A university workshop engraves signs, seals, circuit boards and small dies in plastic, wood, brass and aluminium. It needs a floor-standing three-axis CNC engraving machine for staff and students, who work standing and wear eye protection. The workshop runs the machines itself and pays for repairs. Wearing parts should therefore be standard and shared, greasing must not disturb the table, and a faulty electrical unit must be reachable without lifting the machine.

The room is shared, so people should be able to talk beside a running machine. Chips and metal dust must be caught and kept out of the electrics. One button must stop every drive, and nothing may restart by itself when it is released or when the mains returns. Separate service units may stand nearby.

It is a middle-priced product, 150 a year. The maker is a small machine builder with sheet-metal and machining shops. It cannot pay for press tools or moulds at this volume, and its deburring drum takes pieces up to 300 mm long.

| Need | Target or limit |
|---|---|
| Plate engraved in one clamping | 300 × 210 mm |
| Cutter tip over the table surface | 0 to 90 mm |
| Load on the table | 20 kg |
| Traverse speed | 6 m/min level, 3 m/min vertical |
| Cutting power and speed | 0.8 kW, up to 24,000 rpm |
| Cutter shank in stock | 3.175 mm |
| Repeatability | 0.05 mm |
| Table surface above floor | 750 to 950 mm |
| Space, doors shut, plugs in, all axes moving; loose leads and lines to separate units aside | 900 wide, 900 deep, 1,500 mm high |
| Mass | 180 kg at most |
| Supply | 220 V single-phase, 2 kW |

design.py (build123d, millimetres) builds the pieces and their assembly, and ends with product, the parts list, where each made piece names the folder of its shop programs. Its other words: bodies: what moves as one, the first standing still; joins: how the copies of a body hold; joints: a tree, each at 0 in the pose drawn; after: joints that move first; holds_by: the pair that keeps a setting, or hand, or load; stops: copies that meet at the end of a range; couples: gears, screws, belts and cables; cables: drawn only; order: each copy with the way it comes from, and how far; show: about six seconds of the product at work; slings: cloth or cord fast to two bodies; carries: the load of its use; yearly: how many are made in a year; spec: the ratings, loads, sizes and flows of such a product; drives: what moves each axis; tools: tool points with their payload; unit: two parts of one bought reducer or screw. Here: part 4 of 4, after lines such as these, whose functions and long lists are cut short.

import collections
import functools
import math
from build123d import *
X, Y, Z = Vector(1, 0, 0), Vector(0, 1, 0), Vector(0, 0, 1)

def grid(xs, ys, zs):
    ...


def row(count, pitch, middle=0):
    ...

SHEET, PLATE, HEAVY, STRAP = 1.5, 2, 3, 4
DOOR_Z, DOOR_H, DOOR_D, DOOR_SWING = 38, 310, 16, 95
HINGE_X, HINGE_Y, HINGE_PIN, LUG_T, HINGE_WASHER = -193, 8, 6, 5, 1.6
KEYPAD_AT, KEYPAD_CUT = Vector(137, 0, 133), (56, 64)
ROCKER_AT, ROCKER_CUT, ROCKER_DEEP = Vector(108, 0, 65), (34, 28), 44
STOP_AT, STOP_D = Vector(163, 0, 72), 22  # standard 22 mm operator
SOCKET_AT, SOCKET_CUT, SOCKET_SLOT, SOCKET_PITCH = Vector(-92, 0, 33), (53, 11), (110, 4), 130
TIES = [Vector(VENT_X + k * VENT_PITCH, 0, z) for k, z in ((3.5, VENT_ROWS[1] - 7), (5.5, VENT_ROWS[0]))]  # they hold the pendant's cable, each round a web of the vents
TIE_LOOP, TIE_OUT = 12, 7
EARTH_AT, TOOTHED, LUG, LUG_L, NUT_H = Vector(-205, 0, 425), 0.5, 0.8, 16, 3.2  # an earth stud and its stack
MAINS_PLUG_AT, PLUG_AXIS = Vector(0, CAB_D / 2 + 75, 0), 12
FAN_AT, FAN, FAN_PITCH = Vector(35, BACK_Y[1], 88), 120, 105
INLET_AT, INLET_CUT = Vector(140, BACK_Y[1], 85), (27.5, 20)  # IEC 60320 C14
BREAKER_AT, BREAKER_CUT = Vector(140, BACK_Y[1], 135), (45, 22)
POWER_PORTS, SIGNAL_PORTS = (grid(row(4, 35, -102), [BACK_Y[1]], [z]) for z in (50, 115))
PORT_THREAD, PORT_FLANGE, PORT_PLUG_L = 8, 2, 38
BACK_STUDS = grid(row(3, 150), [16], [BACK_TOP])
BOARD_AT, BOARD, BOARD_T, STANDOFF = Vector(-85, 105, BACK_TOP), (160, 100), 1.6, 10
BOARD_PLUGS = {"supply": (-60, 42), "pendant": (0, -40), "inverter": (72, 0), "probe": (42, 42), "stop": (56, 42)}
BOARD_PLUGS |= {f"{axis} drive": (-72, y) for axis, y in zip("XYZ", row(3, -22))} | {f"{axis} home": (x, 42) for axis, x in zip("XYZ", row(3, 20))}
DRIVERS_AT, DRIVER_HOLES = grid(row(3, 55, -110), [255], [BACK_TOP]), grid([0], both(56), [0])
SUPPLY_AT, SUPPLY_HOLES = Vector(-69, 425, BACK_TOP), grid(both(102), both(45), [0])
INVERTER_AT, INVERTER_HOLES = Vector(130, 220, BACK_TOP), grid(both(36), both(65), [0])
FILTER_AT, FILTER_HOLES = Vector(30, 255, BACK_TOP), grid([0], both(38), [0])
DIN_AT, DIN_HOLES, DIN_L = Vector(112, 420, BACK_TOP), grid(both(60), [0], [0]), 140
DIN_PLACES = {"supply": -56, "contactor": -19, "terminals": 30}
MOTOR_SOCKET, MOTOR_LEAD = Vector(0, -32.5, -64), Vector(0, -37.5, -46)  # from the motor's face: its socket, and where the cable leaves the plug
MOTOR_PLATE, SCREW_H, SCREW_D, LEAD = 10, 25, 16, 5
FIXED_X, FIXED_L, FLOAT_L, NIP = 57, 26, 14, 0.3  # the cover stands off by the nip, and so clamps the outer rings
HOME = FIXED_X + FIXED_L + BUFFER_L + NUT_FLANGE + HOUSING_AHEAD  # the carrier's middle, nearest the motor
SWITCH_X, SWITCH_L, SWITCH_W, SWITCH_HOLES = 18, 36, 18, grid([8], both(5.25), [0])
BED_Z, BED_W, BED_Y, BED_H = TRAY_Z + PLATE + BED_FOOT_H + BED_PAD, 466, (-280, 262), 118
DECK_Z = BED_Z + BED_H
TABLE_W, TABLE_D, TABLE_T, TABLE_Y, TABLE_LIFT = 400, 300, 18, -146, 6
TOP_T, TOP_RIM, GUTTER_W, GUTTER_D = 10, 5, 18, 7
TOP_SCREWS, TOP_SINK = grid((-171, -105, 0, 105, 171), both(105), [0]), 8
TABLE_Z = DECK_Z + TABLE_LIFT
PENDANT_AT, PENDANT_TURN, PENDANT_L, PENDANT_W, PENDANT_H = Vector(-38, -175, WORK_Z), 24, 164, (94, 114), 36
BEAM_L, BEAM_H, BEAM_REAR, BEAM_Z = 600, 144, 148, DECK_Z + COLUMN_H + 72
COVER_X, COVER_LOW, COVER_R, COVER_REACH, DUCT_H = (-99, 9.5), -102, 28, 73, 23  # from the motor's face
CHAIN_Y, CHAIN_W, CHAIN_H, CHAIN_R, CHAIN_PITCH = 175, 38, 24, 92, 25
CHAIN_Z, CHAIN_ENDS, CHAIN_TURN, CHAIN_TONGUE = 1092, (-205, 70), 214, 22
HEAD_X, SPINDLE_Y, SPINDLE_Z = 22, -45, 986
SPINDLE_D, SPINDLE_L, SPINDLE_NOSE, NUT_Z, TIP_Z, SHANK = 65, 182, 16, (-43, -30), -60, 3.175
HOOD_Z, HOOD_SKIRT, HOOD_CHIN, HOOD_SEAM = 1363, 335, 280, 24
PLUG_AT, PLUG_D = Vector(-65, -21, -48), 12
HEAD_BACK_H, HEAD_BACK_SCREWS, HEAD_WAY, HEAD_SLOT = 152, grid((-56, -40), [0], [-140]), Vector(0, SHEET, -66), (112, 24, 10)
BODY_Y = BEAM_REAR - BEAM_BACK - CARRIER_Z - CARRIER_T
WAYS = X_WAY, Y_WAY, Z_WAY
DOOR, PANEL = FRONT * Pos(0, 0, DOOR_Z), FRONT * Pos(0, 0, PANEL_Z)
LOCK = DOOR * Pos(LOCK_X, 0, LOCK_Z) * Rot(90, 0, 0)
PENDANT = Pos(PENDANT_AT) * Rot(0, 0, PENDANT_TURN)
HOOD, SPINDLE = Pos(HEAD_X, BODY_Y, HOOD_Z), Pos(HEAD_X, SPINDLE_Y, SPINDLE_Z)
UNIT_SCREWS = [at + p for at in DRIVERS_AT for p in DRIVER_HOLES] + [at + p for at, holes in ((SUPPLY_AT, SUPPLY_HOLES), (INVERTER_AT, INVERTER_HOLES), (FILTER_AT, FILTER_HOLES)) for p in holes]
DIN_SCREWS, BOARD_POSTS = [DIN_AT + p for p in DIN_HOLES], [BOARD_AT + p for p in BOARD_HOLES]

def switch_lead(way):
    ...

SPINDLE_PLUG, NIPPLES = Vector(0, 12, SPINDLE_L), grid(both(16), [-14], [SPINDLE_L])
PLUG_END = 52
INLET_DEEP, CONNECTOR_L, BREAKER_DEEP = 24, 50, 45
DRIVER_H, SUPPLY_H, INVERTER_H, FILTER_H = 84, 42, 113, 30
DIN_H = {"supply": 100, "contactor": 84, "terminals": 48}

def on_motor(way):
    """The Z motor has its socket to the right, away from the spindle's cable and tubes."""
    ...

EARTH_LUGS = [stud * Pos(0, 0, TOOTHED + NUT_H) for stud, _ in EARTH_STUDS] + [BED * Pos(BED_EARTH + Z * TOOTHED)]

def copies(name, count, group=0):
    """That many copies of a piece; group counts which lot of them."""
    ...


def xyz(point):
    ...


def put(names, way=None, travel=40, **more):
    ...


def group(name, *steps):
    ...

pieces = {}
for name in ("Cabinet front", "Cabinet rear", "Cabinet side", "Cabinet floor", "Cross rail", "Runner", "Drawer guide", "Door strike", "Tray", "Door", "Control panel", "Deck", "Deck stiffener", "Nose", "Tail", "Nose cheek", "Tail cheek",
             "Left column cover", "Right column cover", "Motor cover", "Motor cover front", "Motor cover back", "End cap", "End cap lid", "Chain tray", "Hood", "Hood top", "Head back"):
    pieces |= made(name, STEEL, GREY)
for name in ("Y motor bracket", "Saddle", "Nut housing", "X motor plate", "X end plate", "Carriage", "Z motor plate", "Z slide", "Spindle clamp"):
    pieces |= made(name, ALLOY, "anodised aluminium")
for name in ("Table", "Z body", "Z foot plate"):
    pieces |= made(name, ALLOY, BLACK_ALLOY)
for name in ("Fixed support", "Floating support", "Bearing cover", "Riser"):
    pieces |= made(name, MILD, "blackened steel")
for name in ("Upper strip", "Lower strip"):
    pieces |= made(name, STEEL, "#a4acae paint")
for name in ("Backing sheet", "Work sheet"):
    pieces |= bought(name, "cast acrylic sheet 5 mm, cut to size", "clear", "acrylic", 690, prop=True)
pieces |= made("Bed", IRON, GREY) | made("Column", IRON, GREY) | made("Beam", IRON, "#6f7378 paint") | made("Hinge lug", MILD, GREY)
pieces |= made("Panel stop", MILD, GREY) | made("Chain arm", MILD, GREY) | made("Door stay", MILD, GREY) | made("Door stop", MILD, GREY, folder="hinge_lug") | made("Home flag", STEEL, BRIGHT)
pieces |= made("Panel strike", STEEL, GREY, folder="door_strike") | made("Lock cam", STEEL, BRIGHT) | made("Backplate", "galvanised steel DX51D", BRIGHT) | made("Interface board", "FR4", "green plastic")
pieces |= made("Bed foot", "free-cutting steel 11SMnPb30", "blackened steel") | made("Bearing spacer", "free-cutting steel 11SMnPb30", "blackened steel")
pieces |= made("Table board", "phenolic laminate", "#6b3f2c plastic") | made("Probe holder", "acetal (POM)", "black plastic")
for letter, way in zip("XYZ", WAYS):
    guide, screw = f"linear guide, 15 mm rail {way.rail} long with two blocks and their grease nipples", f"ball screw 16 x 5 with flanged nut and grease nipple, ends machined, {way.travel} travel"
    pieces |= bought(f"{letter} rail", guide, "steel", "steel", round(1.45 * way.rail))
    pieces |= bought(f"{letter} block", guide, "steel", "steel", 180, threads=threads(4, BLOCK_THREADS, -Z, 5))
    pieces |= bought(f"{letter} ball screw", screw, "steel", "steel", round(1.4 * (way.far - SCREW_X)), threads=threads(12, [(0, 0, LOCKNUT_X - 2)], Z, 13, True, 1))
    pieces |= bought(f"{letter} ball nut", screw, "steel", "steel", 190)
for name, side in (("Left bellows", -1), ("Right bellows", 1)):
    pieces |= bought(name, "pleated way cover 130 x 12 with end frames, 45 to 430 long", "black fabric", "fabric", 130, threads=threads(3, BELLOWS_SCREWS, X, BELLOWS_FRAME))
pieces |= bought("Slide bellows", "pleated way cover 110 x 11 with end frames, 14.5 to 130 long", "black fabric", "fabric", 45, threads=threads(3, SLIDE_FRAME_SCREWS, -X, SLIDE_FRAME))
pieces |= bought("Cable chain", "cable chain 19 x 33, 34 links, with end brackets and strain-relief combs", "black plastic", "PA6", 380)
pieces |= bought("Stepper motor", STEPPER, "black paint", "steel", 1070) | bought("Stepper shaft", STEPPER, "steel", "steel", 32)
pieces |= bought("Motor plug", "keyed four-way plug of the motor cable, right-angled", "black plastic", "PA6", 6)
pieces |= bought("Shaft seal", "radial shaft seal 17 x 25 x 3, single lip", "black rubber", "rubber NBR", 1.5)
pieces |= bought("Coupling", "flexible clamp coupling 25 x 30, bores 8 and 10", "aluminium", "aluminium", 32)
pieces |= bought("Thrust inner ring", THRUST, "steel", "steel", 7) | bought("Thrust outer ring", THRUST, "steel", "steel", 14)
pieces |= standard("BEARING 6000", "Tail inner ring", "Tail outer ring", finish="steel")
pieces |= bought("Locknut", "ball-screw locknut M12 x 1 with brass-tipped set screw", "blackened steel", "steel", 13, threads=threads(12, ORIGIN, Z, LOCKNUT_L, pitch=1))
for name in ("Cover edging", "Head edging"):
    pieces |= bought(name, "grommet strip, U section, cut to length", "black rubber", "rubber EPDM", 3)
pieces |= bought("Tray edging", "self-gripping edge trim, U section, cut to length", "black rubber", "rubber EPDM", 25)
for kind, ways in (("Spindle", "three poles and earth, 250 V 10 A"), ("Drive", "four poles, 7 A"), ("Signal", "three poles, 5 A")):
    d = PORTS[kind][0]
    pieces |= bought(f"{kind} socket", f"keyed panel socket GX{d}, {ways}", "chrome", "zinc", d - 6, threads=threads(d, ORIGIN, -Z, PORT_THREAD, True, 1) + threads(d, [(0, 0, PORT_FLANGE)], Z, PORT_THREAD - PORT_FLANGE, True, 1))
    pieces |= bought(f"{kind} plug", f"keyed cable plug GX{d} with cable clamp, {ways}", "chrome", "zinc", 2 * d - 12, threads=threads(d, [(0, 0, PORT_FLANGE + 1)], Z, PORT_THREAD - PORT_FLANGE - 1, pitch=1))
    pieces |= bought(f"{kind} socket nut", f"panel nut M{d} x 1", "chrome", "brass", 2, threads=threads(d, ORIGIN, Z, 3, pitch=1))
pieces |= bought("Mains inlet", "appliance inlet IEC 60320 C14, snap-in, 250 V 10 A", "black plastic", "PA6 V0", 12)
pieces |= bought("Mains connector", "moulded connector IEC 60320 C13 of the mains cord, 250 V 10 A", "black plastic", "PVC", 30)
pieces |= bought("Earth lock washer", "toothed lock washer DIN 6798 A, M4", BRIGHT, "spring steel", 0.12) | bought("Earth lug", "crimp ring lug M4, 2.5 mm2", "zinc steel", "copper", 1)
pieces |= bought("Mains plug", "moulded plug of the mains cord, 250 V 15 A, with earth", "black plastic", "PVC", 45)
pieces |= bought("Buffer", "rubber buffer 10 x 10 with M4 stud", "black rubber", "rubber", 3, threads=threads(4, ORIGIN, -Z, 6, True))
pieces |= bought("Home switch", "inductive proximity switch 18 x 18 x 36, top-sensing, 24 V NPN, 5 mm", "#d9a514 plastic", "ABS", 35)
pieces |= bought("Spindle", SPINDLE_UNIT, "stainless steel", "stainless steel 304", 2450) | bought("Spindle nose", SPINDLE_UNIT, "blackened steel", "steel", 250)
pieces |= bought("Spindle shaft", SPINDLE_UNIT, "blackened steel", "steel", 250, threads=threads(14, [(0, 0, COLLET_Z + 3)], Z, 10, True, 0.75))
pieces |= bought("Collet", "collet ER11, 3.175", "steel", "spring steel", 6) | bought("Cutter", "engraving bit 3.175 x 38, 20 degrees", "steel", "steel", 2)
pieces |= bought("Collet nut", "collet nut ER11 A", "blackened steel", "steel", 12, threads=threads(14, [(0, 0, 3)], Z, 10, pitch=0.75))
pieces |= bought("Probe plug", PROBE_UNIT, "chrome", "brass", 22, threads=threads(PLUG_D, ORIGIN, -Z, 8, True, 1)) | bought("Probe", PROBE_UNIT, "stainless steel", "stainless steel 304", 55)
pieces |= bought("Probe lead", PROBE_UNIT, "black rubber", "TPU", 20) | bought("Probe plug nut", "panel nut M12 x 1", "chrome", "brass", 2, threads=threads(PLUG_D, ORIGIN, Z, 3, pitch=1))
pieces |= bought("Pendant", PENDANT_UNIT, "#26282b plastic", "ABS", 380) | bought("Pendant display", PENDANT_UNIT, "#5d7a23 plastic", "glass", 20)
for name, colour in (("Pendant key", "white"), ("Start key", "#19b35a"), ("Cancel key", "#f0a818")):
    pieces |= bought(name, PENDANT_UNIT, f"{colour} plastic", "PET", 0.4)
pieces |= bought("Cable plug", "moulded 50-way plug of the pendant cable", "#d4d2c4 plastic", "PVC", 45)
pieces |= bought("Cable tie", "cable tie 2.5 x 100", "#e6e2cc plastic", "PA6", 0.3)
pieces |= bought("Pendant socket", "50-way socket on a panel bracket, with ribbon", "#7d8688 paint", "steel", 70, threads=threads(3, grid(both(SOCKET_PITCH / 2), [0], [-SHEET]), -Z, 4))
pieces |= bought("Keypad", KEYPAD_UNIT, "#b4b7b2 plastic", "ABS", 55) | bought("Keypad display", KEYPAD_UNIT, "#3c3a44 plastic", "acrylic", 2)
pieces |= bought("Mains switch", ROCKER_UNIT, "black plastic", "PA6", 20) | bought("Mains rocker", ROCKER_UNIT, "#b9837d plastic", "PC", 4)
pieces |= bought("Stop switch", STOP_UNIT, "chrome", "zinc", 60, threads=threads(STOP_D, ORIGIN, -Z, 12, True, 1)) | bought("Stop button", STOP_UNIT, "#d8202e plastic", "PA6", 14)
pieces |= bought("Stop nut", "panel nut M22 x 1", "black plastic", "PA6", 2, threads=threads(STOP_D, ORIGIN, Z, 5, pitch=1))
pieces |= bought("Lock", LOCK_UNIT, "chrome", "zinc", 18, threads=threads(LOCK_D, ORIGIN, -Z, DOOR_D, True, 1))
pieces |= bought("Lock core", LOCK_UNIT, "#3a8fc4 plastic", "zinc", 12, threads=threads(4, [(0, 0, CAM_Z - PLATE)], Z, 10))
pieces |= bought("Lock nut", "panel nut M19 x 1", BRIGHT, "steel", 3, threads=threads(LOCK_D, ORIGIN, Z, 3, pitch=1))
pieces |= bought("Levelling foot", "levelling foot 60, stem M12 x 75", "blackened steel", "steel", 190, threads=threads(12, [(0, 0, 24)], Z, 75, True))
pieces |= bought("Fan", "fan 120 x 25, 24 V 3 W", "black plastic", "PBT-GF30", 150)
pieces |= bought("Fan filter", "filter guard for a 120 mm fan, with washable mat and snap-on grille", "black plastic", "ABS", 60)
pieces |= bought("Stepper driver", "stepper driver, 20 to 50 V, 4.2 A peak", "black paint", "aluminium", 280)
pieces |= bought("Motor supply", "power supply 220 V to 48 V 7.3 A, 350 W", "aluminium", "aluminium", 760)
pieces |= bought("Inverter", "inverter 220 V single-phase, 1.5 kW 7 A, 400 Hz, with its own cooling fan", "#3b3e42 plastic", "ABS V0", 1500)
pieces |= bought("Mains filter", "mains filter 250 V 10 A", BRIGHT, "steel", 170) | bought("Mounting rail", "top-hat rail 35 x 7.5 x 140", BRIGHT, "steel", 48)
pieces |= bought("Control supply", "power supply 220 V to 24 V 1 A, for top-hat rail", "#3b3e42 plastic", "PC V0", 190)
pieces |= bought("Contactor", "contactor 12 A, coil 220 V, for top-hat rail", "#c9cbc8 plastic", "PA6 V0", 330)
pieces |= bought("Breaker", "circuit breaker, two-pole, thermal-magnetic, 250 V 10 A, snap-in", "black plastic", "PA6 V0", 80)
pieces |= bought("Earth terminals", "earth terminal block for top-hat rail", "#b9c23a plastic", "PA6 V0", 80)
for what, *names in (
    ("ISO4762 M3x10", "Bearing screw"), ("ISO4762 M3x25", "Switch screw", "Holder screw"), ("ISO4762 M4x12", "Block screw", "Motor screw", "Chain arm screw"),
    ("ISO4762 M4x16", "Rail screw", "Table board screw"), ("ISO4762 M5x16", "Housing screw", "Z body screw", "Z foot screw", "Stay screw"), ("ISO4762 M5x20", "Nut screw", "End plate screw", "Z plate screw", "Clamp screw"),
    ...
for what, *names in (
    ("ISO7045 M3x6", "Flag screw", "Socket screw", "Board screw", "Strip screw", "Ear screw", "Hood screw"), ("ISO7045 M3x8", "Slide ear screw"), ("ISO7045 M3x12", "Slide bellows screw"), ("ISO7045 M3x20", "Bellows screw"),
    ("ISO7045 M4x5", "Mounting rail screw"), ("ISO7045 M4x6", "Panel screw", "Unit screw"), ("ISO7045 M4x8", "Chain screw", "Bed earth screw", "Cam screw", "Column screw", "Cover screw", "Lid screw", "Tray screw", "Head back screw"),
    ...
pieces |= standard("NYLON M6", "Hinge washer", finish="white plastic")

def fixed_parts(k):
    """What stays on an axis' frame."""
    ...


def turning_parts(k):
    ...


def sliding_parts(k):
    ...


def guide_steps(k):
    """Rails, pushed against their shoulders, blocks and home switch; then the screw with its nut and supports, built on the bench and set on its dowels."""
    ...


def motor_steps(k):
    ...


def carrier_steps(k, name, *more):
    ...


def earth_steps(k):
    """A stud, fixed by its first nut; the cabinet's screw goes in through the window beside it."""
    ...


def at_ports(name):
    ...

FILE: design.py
BACKPLATE_NUTS, HINGE_AT = copies("Backplate nut", len(UNIT_SCREWS + DIN_SCREWS)), xyz((DOOR * Pos(HINGE_X, HINGE_Y, 0)).position)
PENDANT_PARTS = ["Pendant-1", "Pendant display-1", "Start key-1", "Cancel key-1", *copies("Pendant key", 14)]
order = [
    group(
        "cabinet",
        put("Cabinet side-1"), put(copies("Cross rail", 4), X), put("Runner-1", X), put("Drawer guide-1", X), put("Cabinet floor-1", X, 480), put("Door stop-1", -Y),
        group("right side", put("Cabinet side-2"), put("Runner-2", -X), put("Drawer guide-2", Z)), put("@right side", X, 80),
        group("front", put("Cabinet front-1"), put(["Panel stop-1", "Door strike-1", *copies("Panel strike", 2), *copies("Hinge lug", 2)], Y)), put("@front", -Y, 60),
        put("Cabinet rear-1", Y, 60), put("Tray-1", Z),
    ),
    put("@cabinet"),
    *[put(copies("Foot nut", 2, k), path=[[0, 0, 110], [x, 0, 0], [0, -700, 0]]) for k, x in ((2, 60), (3, -60))],
    *[step for k in range(1, 5) for step in (group(f"foot {k}", put(f"Levelling foot-{k}"), put(f"Foot nut-{k}", Z, 50)), put(f"@foot {k}", -Z, 60))],
    put("Tray edging-1", Z, 25), put("Mains plug-1", Z), *earth_steps(1),
    put(copies("Bed foot", 4), Z), put("Bed-1", Z), *[put(copies(name, 4), path=[[0, 0, -140], [0, -620, 0]]) for name in ("Bed washer", "Bed bolt")],
    put(copies("Motor plate dowel", 2, 1), Z), put("Y motor bracket-1", Z, 120), put(copies("Bracket screw", 2), Z), *guide_steps(1), *motor_steps(1),
    put("Earth lock washer-7", Z, 120), put("Earth lug-4", Z, 120), put("Bed earth screw-1", Z, 120), *carrier_steps(1, "Saddle-1", put(copies("Riser", 2), Z), put(copies("Riser screw", 6), -Z)),
    *[group(f"column {k + 1}", put(f"Column-{k + 1}"), put(f"Column dowel-{3 * k + 1}", -Z, 20), put(copies("Column dowel", 3, k)[1:], Z, 20)) for k in range(2)],
    group("gantry", put("Beam-1"), put("@column 1", -Z), put("@column 2", -Z), put(copies("Beam bolt", 2), -Z, 170), put(copies("Beam bolt", 2, 1), -Z, 170)),
    put("@gantry", Z, 60), put(copies("Column bolt", 8), Z),
    group("deck", put("Deck-1"), put(copies("Deck stiffener", 2), -Z)), put("@deck", path=[[0, 0, 35], [0, -560, 0]]), put(copies("Deck screw", 4), Z),
    group("nose", put("Nose-1"), put(copies("Nose cheek", 2), -Z, 130)), put("@nose", -Y, 80),
    group("tail", put("Tail-1"), put(copies("Tail cheek", 2), -Z, 130)), put("@tail", Y, 160), put(copies("Deck screw", 4, 1), Z),
    group("table", put("Table-1"), put("Table board-1", Z), put(copies("Table board screw", len(TOP_SCREWS)), -Z)), put("@table", Z), put(copies("Table screw", 8), Z),
    *guide_steps(0), put(copies("Motor plate dowel", 2), -X), put("X motor plate-1", -X), put(copies("End plate screw", 4), -X), put("X end plate-1", X), put(copies("End plate screw", 4, 1), X), *motor_steps(0),
    *carrier_steps(0, "Carriage-1"),
    put(["Left bellows-1", "Right bellows-1"], -Y), put(copies("Bellows screw", 2), -X), put(copies("Bellows screw", 2, 1), X), put(copies("Ear screw", 2), Z), put(copies("Ear screw", 2, 1), -Z),
    put(["Upper strip-1", "Lower strip-1"], -Y, 60), put(copies("Strip screw", 4), Z), put(copies("Strip screw", 4, 1), -Z),
    put("Z body-1", -Y), put(copies("Z body screw", 6), -Y, 80),
    *guide_steps(2), put(copies("Motor plate dowel", 2, 2), Z), put("Z motor plate-1", Z), put(copies("Z plate screw", 4), Z), *motor_steps(2), put("Z foot plate-1", -Y, 80), put(copies("Z foot screw", 2), -Z, 25),
    *carrier_steps(2, "Z slide-1"), put("Slide bellows-1", -Y), put(copies("Slide bellows screw", 2), -Z, 20), put(copies("Slide ear screw", 2), -Y),
    put("Spindle clamp-1", -Y), put(copies("Clamp screw", 4), -Y, 100),
    put(["Spindle-1", "Spindle nose-1", "Spindle shaft-1"], Z, 230), put(copies("Pinch screw", 2), X),
    put("Collet-1", -Z, 25), put("Collet nut-1", -Z, 20), put("Cutter-1", -Z, 30),
    group("head back", put("Head back-1"), put("Hood nut-1", X, 10), put("Hood nut-2", -X, 10), put("Head edging-1", Y, 10)), put("@head back", Y), put(copies("Head back screw", 2), Y), put("Chain arm-1", Y), put(copies("Chain arm screw", 2), Y),
    group("chain tray", put("Chain tray-1"), put(copies("Chain nut", 2), -Z)), put("@chain tray", Y), put(copies("Tray screw", 4), Y), put("Cable chain-1", X, 200), put(copies("Chain screw", 4), Z),
    put("Left column cover-1", -X), put(copies("Column screw", 4), -X), put("Right column cover-1", X), put(copies("Column screw", 4, 1), X),
    group("motor cover", put("Motor cover-1"), put("Motor cover front-1", -Y), put("Motor cover back-1", Y), put("Cover edging-1", Y, 10)), put("@motor cover", -X, 180), put(copies("Cover screw", 2), -Y),
    group("end cap", put("End cap-1"), put("End cap lid-1", Z), put("End cap lid-2", -Z)), put("@end cap", X), put(copies("Lid screw", 2), Z), put(copies("Cover screw", 2, 1), Y),
    group("hood", put("Hood-1"), put("Hood top-1", Z, 120), put("Probe plug-1", -X), put("Probe plug nut-1", path=[[15, 0, 0], [0, 60, 0]])), put("@hood", -Y, 190), put(copies("Hood screw", 3), -X), put(copies("Hood screw", 3, 1), X),
    put("Probe holder-1", -X), put(copies("Holder screw", 2), -X), put("Probe-1", Z, 25), put("Probe lead-1", -Y, 80),
    group(
        "controls",
        put("Backplate-1"), put(copies("Standoff", 4) + BACKPLATE_NUTS, -Z), put(copies("Drawer stop nut", 2), Z),
        put("Fan-1", -Y), put("Fan filter-1", Y), put(copies("Fan screw", 4), Y), put(copies("Fan nut", 4), -Y), put(["Mains inlet-1", "Breaker-1", *at_ports("socket")], Y, 60), put(at_ports("socket nut"), -Y), *earth_steps(2), *earth_steps(3),
        put([*copies("Stepper driver", 3), "Motor supply-1", "Inverter-1", "Mains filter-1", "Mounting rail-1", "Interface board-1"], Z),
        put(copies("Unit screw", len(UNIT_SCREWS)) + copies("Mounting rail screw", 2) + copies("Board screw", 4), Z, 130), put(["Control supply-1", "Contactor-1", "Earth terminals-1"], Z),
        group("panel", put("Control panel-1"), put(copies("Panel stud", 3), -Z)), put("@panel", path=[[0, 0, -12], [0, -40, 0]]), put(copies("Stud lock washer", 3), Z), put(copies("Stud nut", 3), Z),
        put(["Keypad-1", "Keypad display-1"], -Y), put(["Mains switch-1", "Mains rocker-1"], -Y), put(["Stop switch-1", "Stop button-1"], -Y, 60), put("Stop nut-1", Y, 50),
        put("Pendant socket-1", Y, 20), put(copies("Socket screw", 2), -Y),
    ),
    group("door", put("Door-1"), put("Door stay-1", Y), put(["Lock-1", "Lock core-1"], -Y), put("Lock nut-1", Y)),
    put("Hinge washer-1", Z, 10), put("@door", turn={"at": HINGE_AT, "axis": [0, 0, -1], "angle": 30}, path=[[4, 0, 0], [0, -200, 0]]), put("Hinge pin-1", Z, 20), put("Hinge pin-2", -Z, 20),
    *[put(name, path=[[0, 30, 0], [-30, 0, 280], [0, -100, 0]]) for name in ("Lock cam-1", "Cam screw-1")], put("Stay screw-1", path=[[0, 0, 30], [90, 0, 400], [0, -250, 0]]),
    # The drawer is wired on the bench; whatever joins it to the machine is plugged or screwed on from behind. Its stop screws go in through the open door
    put("@controls", -Y, 700), put(copies("Drawer stop screw", 2), path=[[0, 0, -100], [0, -640, 0]]), put(copies("Panel screw", 2), -Y),
    put("Cable plug-1", -Y), put(copies("Cable tie", 2), in_place="tied"),
    put(copies("Earth lug", 3), Y, 20), put(copies("Earth lock washer", 3, 1), Y, 20), put(copies("Earth nut", 3, 1), Y, 20), put([*at_ports("plug"), "Mains connector-1"], Y),
    put("Backing sheet-1", -Y, 340), put("Work sheet-1", -Y, 360), put(PENDANT_PARTS, Z, 15), put("Cable plug-2", -X.rotate(Axis.Z, PENDANT_TURN)),
]


def cable(d, finish, *corners):
    """A cable laid in straights, rounded at each corner (body, point)."""
    through, points = [], [Vector(p) for _, p in corners]
    ways = [(b - a).normalized() for a, b in zip(points, points[1:])]
    for k, (body, _) in enumerate(corners):
        before, after = ways[max(k - 1, 0)], ways[min(k, len(ways) - 1)]
        back = 3.6 * d * math.tan(math.radians(before.get_angle(after)) / 2)
        through += [[body, xyz(points[k] - before * back), xyz(before)], [body, xyz(points[k] + after * back), xyz(after)]][: 1 + (back > 0.01)]
    return {"d": d, "finish": finish, "through": through}


def hose(d, finish, *stations):
    """A cable that hangs in a smooth curve through its stations (body, point)."""
    points = [Vector(p) for _, p in stations]
    ways = [(b - a).normalized() for a, b in zip(points, points[1:])]
    return {"d": d, "finish": finish, "through": [[body, xyz(p), xyz((a + b).normalized())] for (body, _), p, a, b in zip(stations, points, [ways[0], *ways], [*ways, ways[-1]])]}


def on(body, *points):
    return [(body, p) for p in points]


def place(frame, point):
    return (frame * Pos(point)).position


def over(d, finish, start, end, height):
    """A lead from one unit's top to another's."""
    return cable(d, finish, *on("frame", start, (start.X, start.Y, height), (end.X, end.Y, height), end))


def from_front(d, finish, start, end):
    """A lead from the back of a panel or wall unit down onto a terminal."""
    way = Y if start.Y < end.Y else -Y
    top = max(start.Z, end.Z + 8 * d)
    return cable(d, finish, *on("frame", start, start + way * 5 * d, (end.X, end.Y - way.Y * 8 * d, top), (end.X, end.Y, top), end))


def through_chain(lane, x):
    """From the head's rear slot, x off its middle, round the chain to its fixed end."""
    y, top, reach = CHAIN_Y + lane, CHAIN_Z + 2 * CHAIN_R, CHAIN_R * math.tan(math.radians(15))
    arch = [(CHAIN_TURN + math.hypot(CHAIN_R, reach) * math.cos(a), y, CHAIN_Z + CHAIN_R + math.hypot(CHAIN_R, reach) * math.sin(a)) for a in map(math.radians, row(6, -30))]
    return [*on("carriage", (HEAD_X + x, BODY_Y + 12, SLOT_Z), (HEAD_X + x, y, top), *arch), ("frame", (CHAIN_ENDS[0], y, CHAIN_Z))]


def from_wall(d, finish, at, deep, end, height):
    """A lead from the back of a unit in the drawer's rear wall, over the other units, onto a terminal."""
    start = behind(at, 0, -deep)
    return cable(d, finish, *on("frame", start, start - Y * 5 * d, (start.X, start.Y - 110, height), (end.X, end.Y, height), end))


def over_rim(d, x, port):
    """Aft under the bed, over the tray's rim, and down behind the cabinet to a plug."""
    plug = behind(port, 0, PORT_PLUG_L)
    y = plug.Y + (7 if x > plug.X else 5) * d
    return on("frame", (x, y, UNDER_BED), (x, y, UNDER_BED - 50), (plug.X, y, plug.Z + 8 * d), (plug.X, y, plug.Z), plug)


def down_column(d, y, x, port):
    """Along the duct under the motor cover, down the left column and through the bed."""
    return on("frame", (COLUMN_LANE, y, DUCT_Z), (COLUMN_LANE, y, DECK_Z), (x, y, BED_Z + 45), (x, y, UNDER_BED)) + over_rim(d, x, port)


def behind_cover(lane, x, y):
    """From the chain's fixed end, down behind the motor cover and in at its notch."""
    return on("frame", (x, CHAIN_Y + lane, CHAIN_Z), (x, CHAIN_Y + lane, DUCT_Z), (x, y, DUCT_Z))


def joined(first, second):
    return {**first, "through": first["through"] + second["through"][1:]}


def from_spindle(d, finish, point, r, turns, x, *corners):
    """Straight up from the spindle, opening into a coil that gives Z its slack, then back past the motor, x off the middle, and on through the corners."""
    start, out = place(SPINDLE, point), Vector(HEAD_X + x, 10, SLOT_Z)
    spread, turn = r - math.hypot(point.X, point.Y), math.degrees(math.atan2(point.Y, point.X)) + 180 + 360 * turns

    def coil(rise):
        to_go = 1 - rise**2
        return Vector(HEAD_X, SPINDLE_Y, start.Z + (COIL_TOP - start.Z) * rise) + Vector(spread * to_go**4 - r, 0, 0).rotate(Axis.Z, turn * to_go)

    rises = [k / COIL_STEPS for k in range(COIL_STEPS + 1)]
    slack = [["slide" if rise < 0.5 else "carriage", xyz(coil(rise)), xyz((coil(rise + 0.01) - coil(rise - 0.01)).normalized())] for rise in rises]
    rest = cable(d, finish, ("carriage", out), *corners)
    return {**rest, "through": slack + rest["through"]}


def water(nipple, r, turns, x, lane, drop, *tail):
    """From the spindle through the chain, then down behind the motor cover and away to the cooler."""
    y = CHAIN_Y + lane
    tube = from_spindle(6, BLUE, nipple + Z * 18, r, turns, x, *through_chain(lane, x), *on("frame", (drop, y, CHAIN_Z), (drop, y, 1000)))
    return joined(tube, hose(6, BLUE, *on("frame", (drop, y, 1000), *tail)))


def hank(start):
    """Two flat turns of spare lead beside the Z motor, so that the hood comes off with its socket wired."""
    (front, rear), corners = HANK_Y, []
    for inset in (HANK_PITCH, 0):
        low, top = start.Z - HANK_PITCH + inset, HANK_TOP - inset
        corners += [(front + inset, low), (front + inset, top), (rear - inset, top), (rear - inset, low - HANK_PITCH)]
    return [start, *[(start.X, y, z) for y, z in corners[:-1]]]


def din(kind, x, y):
    return place(PANEL, DIN_AT + Vector(DIN_PLACES[kind] + x, y, DIN_H[kind]))


def on_lug(k, ahead=0):
    return place(EARTH_LUGS[k], (LUG_L + ahead, 0, 2.2))


def on_board(plug):
    return place(PANEL, BOARD_AT + Vector(*BOARD_PLUGS[plug], STANDOFF - PLATE + BOARD_T))


def on_driver(k, y):
    return place(PANEL, DRIVERS_AT[k] + Vector(-4, y, DRIVER_H))


def on_inverter(x, y):
    return place(PANEL, INVERTER_AT + Vector(x, y, INVERTER_H))


def on_supply(y):
    return place(PANEL, SUPPLY_AT + Vector(85, y, SUPPLY_H))


def on_filter(y):
    return place(PANEL, FILTER_AT + Vector(0, y, FILTER_H))


def behind(at, x, deep):
    return place(PANEL, at + Vector(x, deep, 0))


SLOT_Z, DUCT_Z, COLUMN_LANE, UNDER_BED = HOOD_Z + HEAD_WAY.Z, BEAM_Z + COVER_LOW + 8, -216, BED_Z - 6.5
COIL_TOP, COIL_STEPS = SLOT_Z - 14, 12  # the spindle's leads, under the hood
PROBE_LANE, HANK_Y, HANK_TOP, HANK_PITCH = -43, (10, BODY_Y - 9), HOOD_Z - 8, 6  # the probe's lead, under the hood
BLACK, BLUE, RED, SIGNAL, EARTH = "black rubber", "#1877c9 plastic", "#b02820 plastic", "grey plastic", "#9fb82a plastic"
x_lead, y_lead, z_lead = (way.plane.from_local_coords(switch_lead(way) + X * SWITCH_X) for way in WAYS)
x_motor, y_motor, z_motor = (place(on_motor(way), MOTOR_LEAD) for way in WAYS)
plug, cord = place(HOOD, PLUG_AT + X * 8), behind(INLET_AT, 0, CONNECTOR_L)
pendant_plug, panel_plug = place(PENDANT, (-PENDANT_L / 2 - PLUG_END, 0, PENDANT_H / 2)), behind(SOCKET_AT, 0, -3 - PLUG_END)

# Rails: 220 V 10 A from the cord, through inlet, breaker, filter and mains switch. The coils of the switch's no-volt release and of the contactor are both fed through the stop button's first contact.
#   Behind the contactor: inverter (1.5 kW, 7 A out) and motor supply (48 V 7.3 A). Before it: control supply (24 V 1 A), and from that the board's 5 V 1 A for the pendant.
#   The stop button, or a cut in the mains, drops the contactor and trips the mains switch. All stays dead, the pendant too, until the button is released and the switch is set again by hand.
#   Earth: inlet to the terminals; from there to backplate and panel, inverter and motor supply; from two studs in the backplate's wall to the cabinet and the bed.
# X, Y, Z motors (3 A): stepper drivers 1, 2, 3 (4.2 A peak), by 4 x 0.75 mm2 cables and the GX16 sockets; step and direction from the board's J3, J4, J5. No brakes, no encoders.
# Spindle: inverter, by a screened 4 x 1 mm2 cable with earth and the GX20 socket. J6: run and speed against the inverter's common, and its fault contact against the board's ground.
# Home switches: J7, J8, J9, and probe: J10, by the GX12 sockets. The stop button's second contact: J11.
# Fan: control supply. Pendant: 50-way cable, panel socket, ribbon to J2. Water: two 6 mm tubes to a tank and pump that stand apart
# No lead ties the drawer to the cabinet inside: with the cord, the plugs and two earth lugs off its rear wall, it draws out to its stops.
cables = [
    from_spindle(7, BLACK, SPINDLE_PLUG + Z * 28, 38, 0, -47, *through_chain(9.5, -47), *behind_cover(9.5, -280, 123.5), *down_column(7, 123.5, -212, POWER_PORTS[0])),  # spindle
    cable(6, BLACK, *on("carriage", z_motor, (z_motor.X, z_motor.Y, SLOT_Z), (z_motor.X, BODY_Y + 20, SLOT_Z), (HEAD_X + 10, BODY_Y + 55, SLOT_Z - 8)), *through_chain(-9.7, 10)[1:],
          *behind_cover(-9.7, -292, 116), *down_column(6, 116, -205, POWER_PORTS[3])),  # Z motor
    cable(3, BLACK, *on("carriage", z_lead, (z_lead.X, z_lead.Y, SLOT_Z - 7), (z_lead.X + 8, BODY_Y - 12, SLOT_Z - 5), (z_lead.X + 8, BODY_Y + 25, SLOT_Z - 5), (HEAD_X + 24, BODY_Y + 55, SLOT_Z - 12)), *through_chain(-14.5, 24)[1:],
          *behind_cover(-14.5, -260, 135), *down_column(3, 135, -196.5, SIGNAL_PORTS[2])),  # Z home switch
    cable(3, BLACK, *on("carriage", plug, *hank(Vector(HEAD_X + PROBE_LANE, plug.Y, plug.Z)), *grid([HEAD_X + PROBE_LANE], (HANK_Y[1], BODY_Y + 14), [SLOT_Z + 7.5])), *through_chain(14.7, PROBE_LANE)[1:],
          *behind_cover(14.7, -268, 130), *down_column(3, 130, -193, SIGNAL_PORTS[3])),  # probe
    cable(6, BLACK, *on("frame", x_motor, x_motor + X * 23, (x_motor.X + 23, x_motor.Y, DUCT_Z), (-275, 105.5, DUCT_Z)), *down_column(6, 105.5, -218.5, POWER_PORTS[1])),  # X motor
    cable(3, BLACK, *on("frame", x_lead, x_lead - X * 38, (x_lead.X - 38, 138, x_lead.Z), (x_lead.X - 38, 138, DUCT_Z), (-305, 111, DUCT_Z)), *down_column(3, 111, -200, SIGNAL_PORTS[0])),  # X home switch
    cable(6, BLACK, *on("frame", y_motor, y_motor - Y * 23, (y_motor.X, y_motor.Y - 23, UNDER_BED)), *over_rim(6, y_motor.X, POWER_PORTS[2])),  # Y motor
    cable(3, BLACK, *on("frame", y_lead, y_lead + Y * 11, (45, y_lead.Y + 11, y_lead.Z), (45, 285, y_lead.Z), (45, 285, UNDER_BED)), *over_rim(3, 45, SIGNAL_PORTS[1])),  # Y home switch
    water(NIPPLES[0], 31, 1, -40, 2.8, -326, (-342, 205, 858), (-385, 280, 757), (-470, 350, 650), (-615, 400, 565)),
    water(NIPPLES[1], 24, 1, -33, -3.4, -316, (-322, 205, 858), (-346, 310, 712), (-405, 365, 556), (-530, 390, 455), (-650, 400, 410)),
    hose(8, "#c9c8bc plastic", *on("table", pendant_plug, place(PENDANT, (-PENDANT_L / 2 - PLUG_END - 12, 0, PENDANT_H / 2))),
         *on("frame", (-212, -290, 868), (-228, -358, 815), (-236, -368, 700), (-238, -368, 450), (-212, -378, 170), (-150, -430, 30), (-130, -520, 4), (-190, -620, 4), (-290, -570, 4), (-270, -470, 14),
             (-190, -420, 110), (-190, -395, 240), (-182, -385, 370), (-160, -375, 490), (-118, -362, 570), (-70, -351, 586), *[behind(p, 0, -TIE_OUT) for p in TIES], (-14, -370, 502), (-30, -405, 478), (-66, -425, 473),
             (-90, -412, 473), panel_plug)),  # pendant
    cable(8, BLACK, *on("frame", *[MAINS_PLUG_AT + Vector(x, 0, z) for x, z in ((0, PLUG_AXIS), (40, PLUG_AXIS), (80, 4), (cord.X, 4), (cord.X, cord.Z))], cord)),  # mains cord
    cable(3, EARTH, *on("frame", on_lug(1), on_lug(1, 4), on_lug(1, 24) + Y * 14, on_lug(0, 24) + Y * 10, on_lug(0, 4), on_lug(0))),  # cabinet
    cable(3, EARTH, *on("frame", on_lug(3), on_lug(3, 54), on_lug(3, 54) + Y * 53, (on_lug(3, 54).X, on_lug(3).Y + 53, UNDER_BED), (on_lug(3, 54).X, 372, UNDER_BED), on_lug(2, 20) + Y * 30, on_lug(2, 20), on_lug(2))),  # bed
    from_wall(3, EARTH, INLET_AT + X * 8, INLET_DEEP, din("terminals", 0, 19), 560),
    cable(5, BLACK, *on("frame", behind(INLET_AT, -5, -INLET_DEEP), behind(INLET_AT, -5, -75), behind(BREAKER_AT, -5, -75), behind(BREAKER_AT, -5, -BREAKER_DEEP))),
    from_wall(5, BLACK, BREAKER_AT + X * 12, BREAKER_DEEP, on_filter(22), 580),
    from_wall(7, BLACK, POWER_PORTS[0], PORT_THREAD, on_inverter(20, 45), 590),
    *[from_wall(6, BLACK, port, PORT_THREAD, on_driver(k, 32), 570) for k, port in enumerate(POWER_PORTS[1:])],
    *[from_wall(3, BLACK, port, PORT_THREAD, on_board(name), 602) for port, name in zip(SIGNAL_PORTS, ("X home", "Y home", "Z home", "probe"))],
    over(3, EARTH, place(PANEL, BACK_STUDS[1] + Z * 4.5), din("terminals", 0, -19), 596),  # control panel
    over(3, EARTH, din("terminals", 6, -19), on_inverter(34, 45), 585),
    over(3, EARTH, din("terminals", -6, -19), on_supply(-40), 565),
    from_front(5, BLACK, behind(ROCKER_AT, -8, ROCKER_DEEP), on_filter(-22)),
    cable(3, RED, *on("frame", *[behind(at, x, deep) for at, x, deep in ((STOP_AT - Z * 6, 0, 44), (STOP_AT - Z * 6, 0, 62), (ROCKER_AT - Z * 8, 12, 62), (ROCKER_AT - Z * 8, 12, ROCKER_DEEP))])),  # no-volt release
    cable(5, BLACK, *on("frame", behind(ROCKER_AT, 8, ROCKER_DEEP), behind(ROCKER_AT, 8, 70), behind(ROCKER_AT, 8, 110) + Z * 95, (*tuple(din("contactor", 0, -33))[:2], 600), din("contactor", 0, -33))),
    cable(4, RED, *on("frame", behind(STOP_AT, 4, 44), behind(STOP_AT, 4, 75), behind(STOP_AT, 4, 110) + Z * 80, (*tuple(din("contactor", 12, -33))[:2], 592), din("contactor", 12, -33))),
    from_front(3, SIGNAL, behind(STOP_AT, -5, 44), on_board("stop")),
    over(3, BLACK, din("contactor", -12, -33), din("supply", 0, -40), 570),
    over(5, BLACK, din("contactor", 10, 33), on_inverter(0, 45), 578),
    over(5, BLACK, din("contactor", -10, 33), on_supply(35), 572),
    *[over(4, RED, on_supply(-25 + 15 * k), on_driver(k, 16), 555 + 6 * k) for k in range(3)],
    over(3, RED, din("supply", -5, 40), on_board("supply"), 580),
    *[from_front(2, colour, behind(FAN_AT + Z * z, 55, -PLATE - 25), din("supply", x, 40)) for colour, z, x in ((RED, 38, 3), (BLACK, 42, 8))],  # fan
    *[over(4, SIGNAL, on_board(f"{axis} drive"), on_driver(k, -25), 550 + 6 * k) for k, axis in enumerate("XYZ")],
    over(4, SIGNAL, on_board("inverter"), on_inverter(-20, -45), 580),
    from_front(4, SIGNAL, behind(KEYPAD_AT, 0, 18), on_inverter(15, -45)),
    from_front(1.5, SIGNAL, behind(SOCKET_AT, 0, 14), on_board("pendant")),  # ribbon
]

SPINDLE_AXIS = xyz(SPINDLE.position)
SLIDES = (("X", "frame", "carriage", X, 1), ("Y", "frame", "table", Y, -1), ("Z", "carriage", "slide", Z, -1))  # the sign: along the screw, or against it
RANGES = [sorted(sign * (end - way.at) for end in (HOME, HOME + way.travel)) for way, (*_, sign) in zip(WAYS, SLIDES)]

product = {
    "name": "CNC engraving machine",
    "yearly": 150,
    "pieces": pieces,
    "bodies": {
        "frame": ["Bed-1"],
        "door": ["Door-1", "Door stay-1", "Stay screw-1", "Lock-1", "Lock nut-1"],
        "lock": ["Lock core-1", "Lock cam-1", "Cam screw-1"],
        "table": [*sliding_parts(1), "Saddle-1", *copies("Riser", 2), *copies("Riser screw", 6), "Table-1", "Table board-1", *copies("Table board screw", len(TOP_SCREWS)), *copies("Table screw", 8),
                  "Backing sheet-1", "Work sheet-1", *PENDANT_PARTS, "Cable plug-2"],
        "carriage": [*sliding_parts(0), *fixed_parts(2), "Carriage-1", *copies("Ear screw", 4), "Z body-1", *copies("Z body screw", 6), "Z motor plate-1", *copies("Z plate screw", 4), "Z foot plate-1",
                     *copies("Z foot screw", 2), "Slide bellows-1", *copies("Slide bellows screw", 2), "Hood-1", "Hood top-1", "Head back-1", "Head edging-1", *copies("Hood nut", 2), "Chain arm-1", *copies("Head back screw", 2),
                     *copies("Chain arm screw", 2), *copies("Chain screw", 2, 1), *copies("Hood screw", 6), "Probe holder-1", *copies("Holder screw", 2), "Probe plug-1", "Probe plug nut-1", "Probe-1", "Probe lead-1"],
        "slide": [*sliding_parts(2), "Z slide-1", *copies("Slide ear screw", 2), "Spindle clamp-1", *copies("Clamp screw", 4), *copies("Pinch screw", 2), "Spindle-1", "Spindle nose-1"],
        "spindle": ["Spindle shaft-1", "Collet-1", "Collet nut-1", "Cutter-1"],
        **{f"{letter} screw": turning_parts(k) for k, letter in enumerate("XYZ")},
    },
    "joins": [
        *[[a, b, "weld"] for a, b in (  # MIG stitches on the cabinet, TIG on the covers
            *[(wall, side) for wall in ("Cabinet front-1", "Cabinet rear-1") for side in copies("Cabinet side", 2)],
            *[(part, side) for part in (*copies("Cross rail", 4), "Cabinet floor-1", "Tray-1") for side in copies("Cabinet side", 2)],
            *[("Cabinet floor-1", rail) for rail in copies("Cross rail", 2)], ("Runner-1", "Cabinet side-1"), ("Runner-2", "Cabinet side-2"), *zip(copies("Drawer guide", 2), copies("Runner", 2)),
            *[(part, "Cabinet front-1") for part in ("Panel stop-1", "Door strike-1", "Door stop-1", "Cabinet floor-1", *copies("Panel strike", 2), *copies("Hinge lug", 2))],
            ("Door stop-1", "Cabinet floor-1"), ("Cabinet floor-1", "Cabinet rear-1"), ("Door stay-1", "Door-1"),
            *[(f"{end} cheek-{k}", f"{end}-1") for end in ("Nose", "Tail") for k in (1, 2)], *[(part, "Deck-1") for part in copies("Deck stiffener", 2)],
            ("Motor cover front-1", "Motor cover-1"), ("Motor cover back-1", "Motor cover-1"), ("End cap lid-1", "End cap-1"), ("End cap lid-2", "End cap-1"), ("Hood top-1", "Hood-1"),
        )],
        *[[f"Hinge pin-{k}", f"Hinge lug-{k}", "press"] for k in (1, 2)],
        # Self-clinching parts: the sheet flows into their undercut, which is drawn as a plain shank
        *[[copy, sheet, "press"] for sheet, parts in (("Backplate-1", copies("Standoff", 4) + BACKPLATE_NUTS + copies("Drawer stop nut", 2)), ("Control panel-1", copies("Panel stud", 3)),
                                                      ("Chain tray-1", copies("Chain nut", 2)), ("Head back-1", copies("Hood nut", 2))) for copy in parts],
        ["Tray edging-1", "Tray-1", "clamp"], ["Cover edging-1", "Motor cover back-1", "snap"], ["Head edging-1", "Head back-1", "snap"],
        *[[copy, f"Column-{k + 1}", "press"] for k in range(2) for copy in copies("Column dowel", 3, k)],
        *[[copy, base, "press"] for k, base in enumerate(("Beam-1", "Bed-1", "Z body-1")) for copy in copies("Support dowel", 4, k) + copies("Motor plate dowel", 2, k)],
        *[[seal, f"{seat}-{k + 1}", "press"] for k in range(3) for seal, seat in zip(copies("Shaft seal", 2, k), ("Bearing cover", "Fixed support"))],
        # Each hub of the bought coupling has its own slit and pinch screw
        *[[f"Coupling-{k + 1}", shaft, "clamp"] for k in range(3) for shaft in (f"Stepper shaft-{k + 1}", f"{'XYZ'[k]} ball screw-1")],
        *[[f"Tail inner ring-{k + 1}", f"{'XYZ'[k]} ball screw-1", "press"] for k in range(3)],  # the bought screw's journal is ground k5 and drawn at its nominal size
        *[[unit, "Mounting rail-1", "snap"] for unit in ("Control supply-1", "Contactor-1", "Earth terminals-1")],
        ["Keypad-1", "Control panel-1", "snap"], ["Mains switch-1", "Control panel-1", "snap"], ["Mains inlet-1", "Backplate-1", "snap"], ["Breaker-1", "Backplate-1", "snap"],
        ["Mains connector-1", "Mains inlet-1", "press"], *[[f"Motor plug-{k}", f"Stepper motor-{k}", "press"] for k in (1, 2, 3)],
        *[[copy, "Control panel-1", "tie"] for copy in copies("Cable tie", 2)],
        ["Cable plug-1", "Pendant socket-1", "press"], ["Cable plug-2", "Pendant-1", "press"],  # plugged in and locked by two thumbscrews
        ["Spindle-1", "Spindle clamp-1", "clamp"], ["Cutter-1", "Collet-1", "clamp"],  # the collet is closed by its nut and taper, not by a screw across a slit
        # The sheets and the pendant lie loose. To be cut, a sheet is taped down or clamped in the T-slots, and the pendant is taken off
        ["Backing sheet-1", "Table board-1", "rests"], ["Work sheet-1", "Backing sheet-1", "rests"], ["Pendant-1", "Work sheet-1", "rests"], ["Probe-1", "Probe holder-1", "rests"],
    ],
    "joints": [
        *[{"name": name, "type": "slide", "on": on, "moves": moves, "at": xyz(way.carrier.position), "axis": xyz(axis), "range": limits} for (name, on, moves, axis, _), way, limits in zip(SLIDES, WAYS, RANGES)],
        *[{"name": f"{name} screw", "type": "hinge", "on": on, "moves": f"{name} screw", "at": xyz(way.point(FIXED_X, 0, SCREW_H)), "axis": xyz(way.way)} for (name, on, *_), way in zip(SLIDES, WAYS)],
        {"name": "spindle", "type": "hinge", "on": "slide", "moves": "spindle", "at": SPINDLE_AXIS, "axis": [0, 0, -1]},
        {"name": "door", "type": "hinge", "on": "frame", "moves": "door", "at": HINGE_AT, "axis": [0, 0, -1], "range": [0, DOOR_SWING], "after": {"lock": 90}, "holds_by": "hand"},
        {"name": "lock", "type": "hinge", "on": "door", "moves": "lock", "at": xyz(LOCK.position), "axis": [0, 1, 0], "range": [0, 90], "holds_by": ["Lock core-1", "Lock-1"]},
    ],

    # The slides' ranges run from buffer to buffer; the controller keeps inside them. The cutter reaches 6 mm into the table board, and never the table; the controller stops it at 3 mm, above the board's screws
    "stops": [
        *[{"joint": name, "at": sign * (end - way.at), "between": [part, f"Buffer-{2 * k + j}"]}
          for k, ((name, *_, sign), way) in enumerate(zip(SLIDES, WAYS)) for j, end, part in ((1, HOME, f"{name} ball nut-1"), (2, HOME + way.travel, f"Nut housing-{k + 1}"))],
        {"joint": "door", "at": 0, "between": ["Door-1", "Door strike-1"]}, {"joint": "door", "at": DOOR_SWING, "between": ["Stay screw-1", "Door stop-1"]},
    ],
    "couples": [{"follows": f"{name} screw", "drive": name, "ratio": -sign * 360 / LEAD, "between": [f"{name} ball screw-1", f"{name} ball nut-1"], "unit": True} for name, *_, sign in SLIDES],
    # 0.8 N m running and 1.8 N m holding, through a 5 mm lead at 90 %. Screws in the axes, the head and the door stay go in with threadlocker.
    # Without power the slide's 50 N turn its screw with 0.035 N m, against some 0.11 N m of the motor's detent and the drag of bearings, nut and seals.
    "drives": [
        *[{"joint": name, "by": [f"Stepper motor-{k + 1}", f"Stepper shaft-{k + 1}"], "rated": 900, "peak": 2000, "speed": speed} for k, (name, speed) in enumerate(zip("XYZ", (100, 100, 50)))],
        {"joint": "spindle", "by": ["Spindle-1", "Spindle shaft-1"], "rated": 0.32, "peak": 0.48, "speed": 24000 * 6},
    ],
    "tools": [{"on": "Cutter-1", "at": xyz(SPINDLE.position + Z * TIP_Z), "payload_kg": 0.1}, {"on": "Table board-1", "at": [0, TABLE_Y, TABLE_Z + TABLE_T + TOP_T], "payload_kg": 20}],
    # The bellows are cloth. The cable chain is a chain of pinned plastic links, fast at both ends, that rolls over as X runs
    "slings": [["Left bellows-1", "frame", "carriage"], ["Right bellows-1", "frame", "carriage"], ["Slide bellows-1", "carriage", "slide"], ["Cable chain-1", "frame", "carriage"]],
    "carries": [{"on": ["Table board-1"], "newtons": 200}],
    "cables": cables,
    "order": order,
    "show": [
        {"move": {"X": 70, "Y": 20, "Z": 20, "spindle": 360}, "seconds": 0.8},
        {"move": {"Z": -61.9, "spindle": 1080}, "seconds": 0.8},
        {"move": {"X": 125, "spindle": 1800}, "seconds": 0.7},
        {"move": {"Y": 230, "spindle": 3240}, "seconds": 1.3},
        {"move": {"X": 80, "spindle": 3960}, "seconds": 0.6},
        {"move": {"Z": 25, "spindle": 4680}, "seconds": 0.7},
        {"move": {"X": -150, "Y": 60}, "seconds": 1},
        {"move": {"X": 0, "Y": 0, "Z": 0}, "seconds": 0.8},
    ],
    "spec": {"grams": 145000, "volts": 220, "watts": 2000},
}
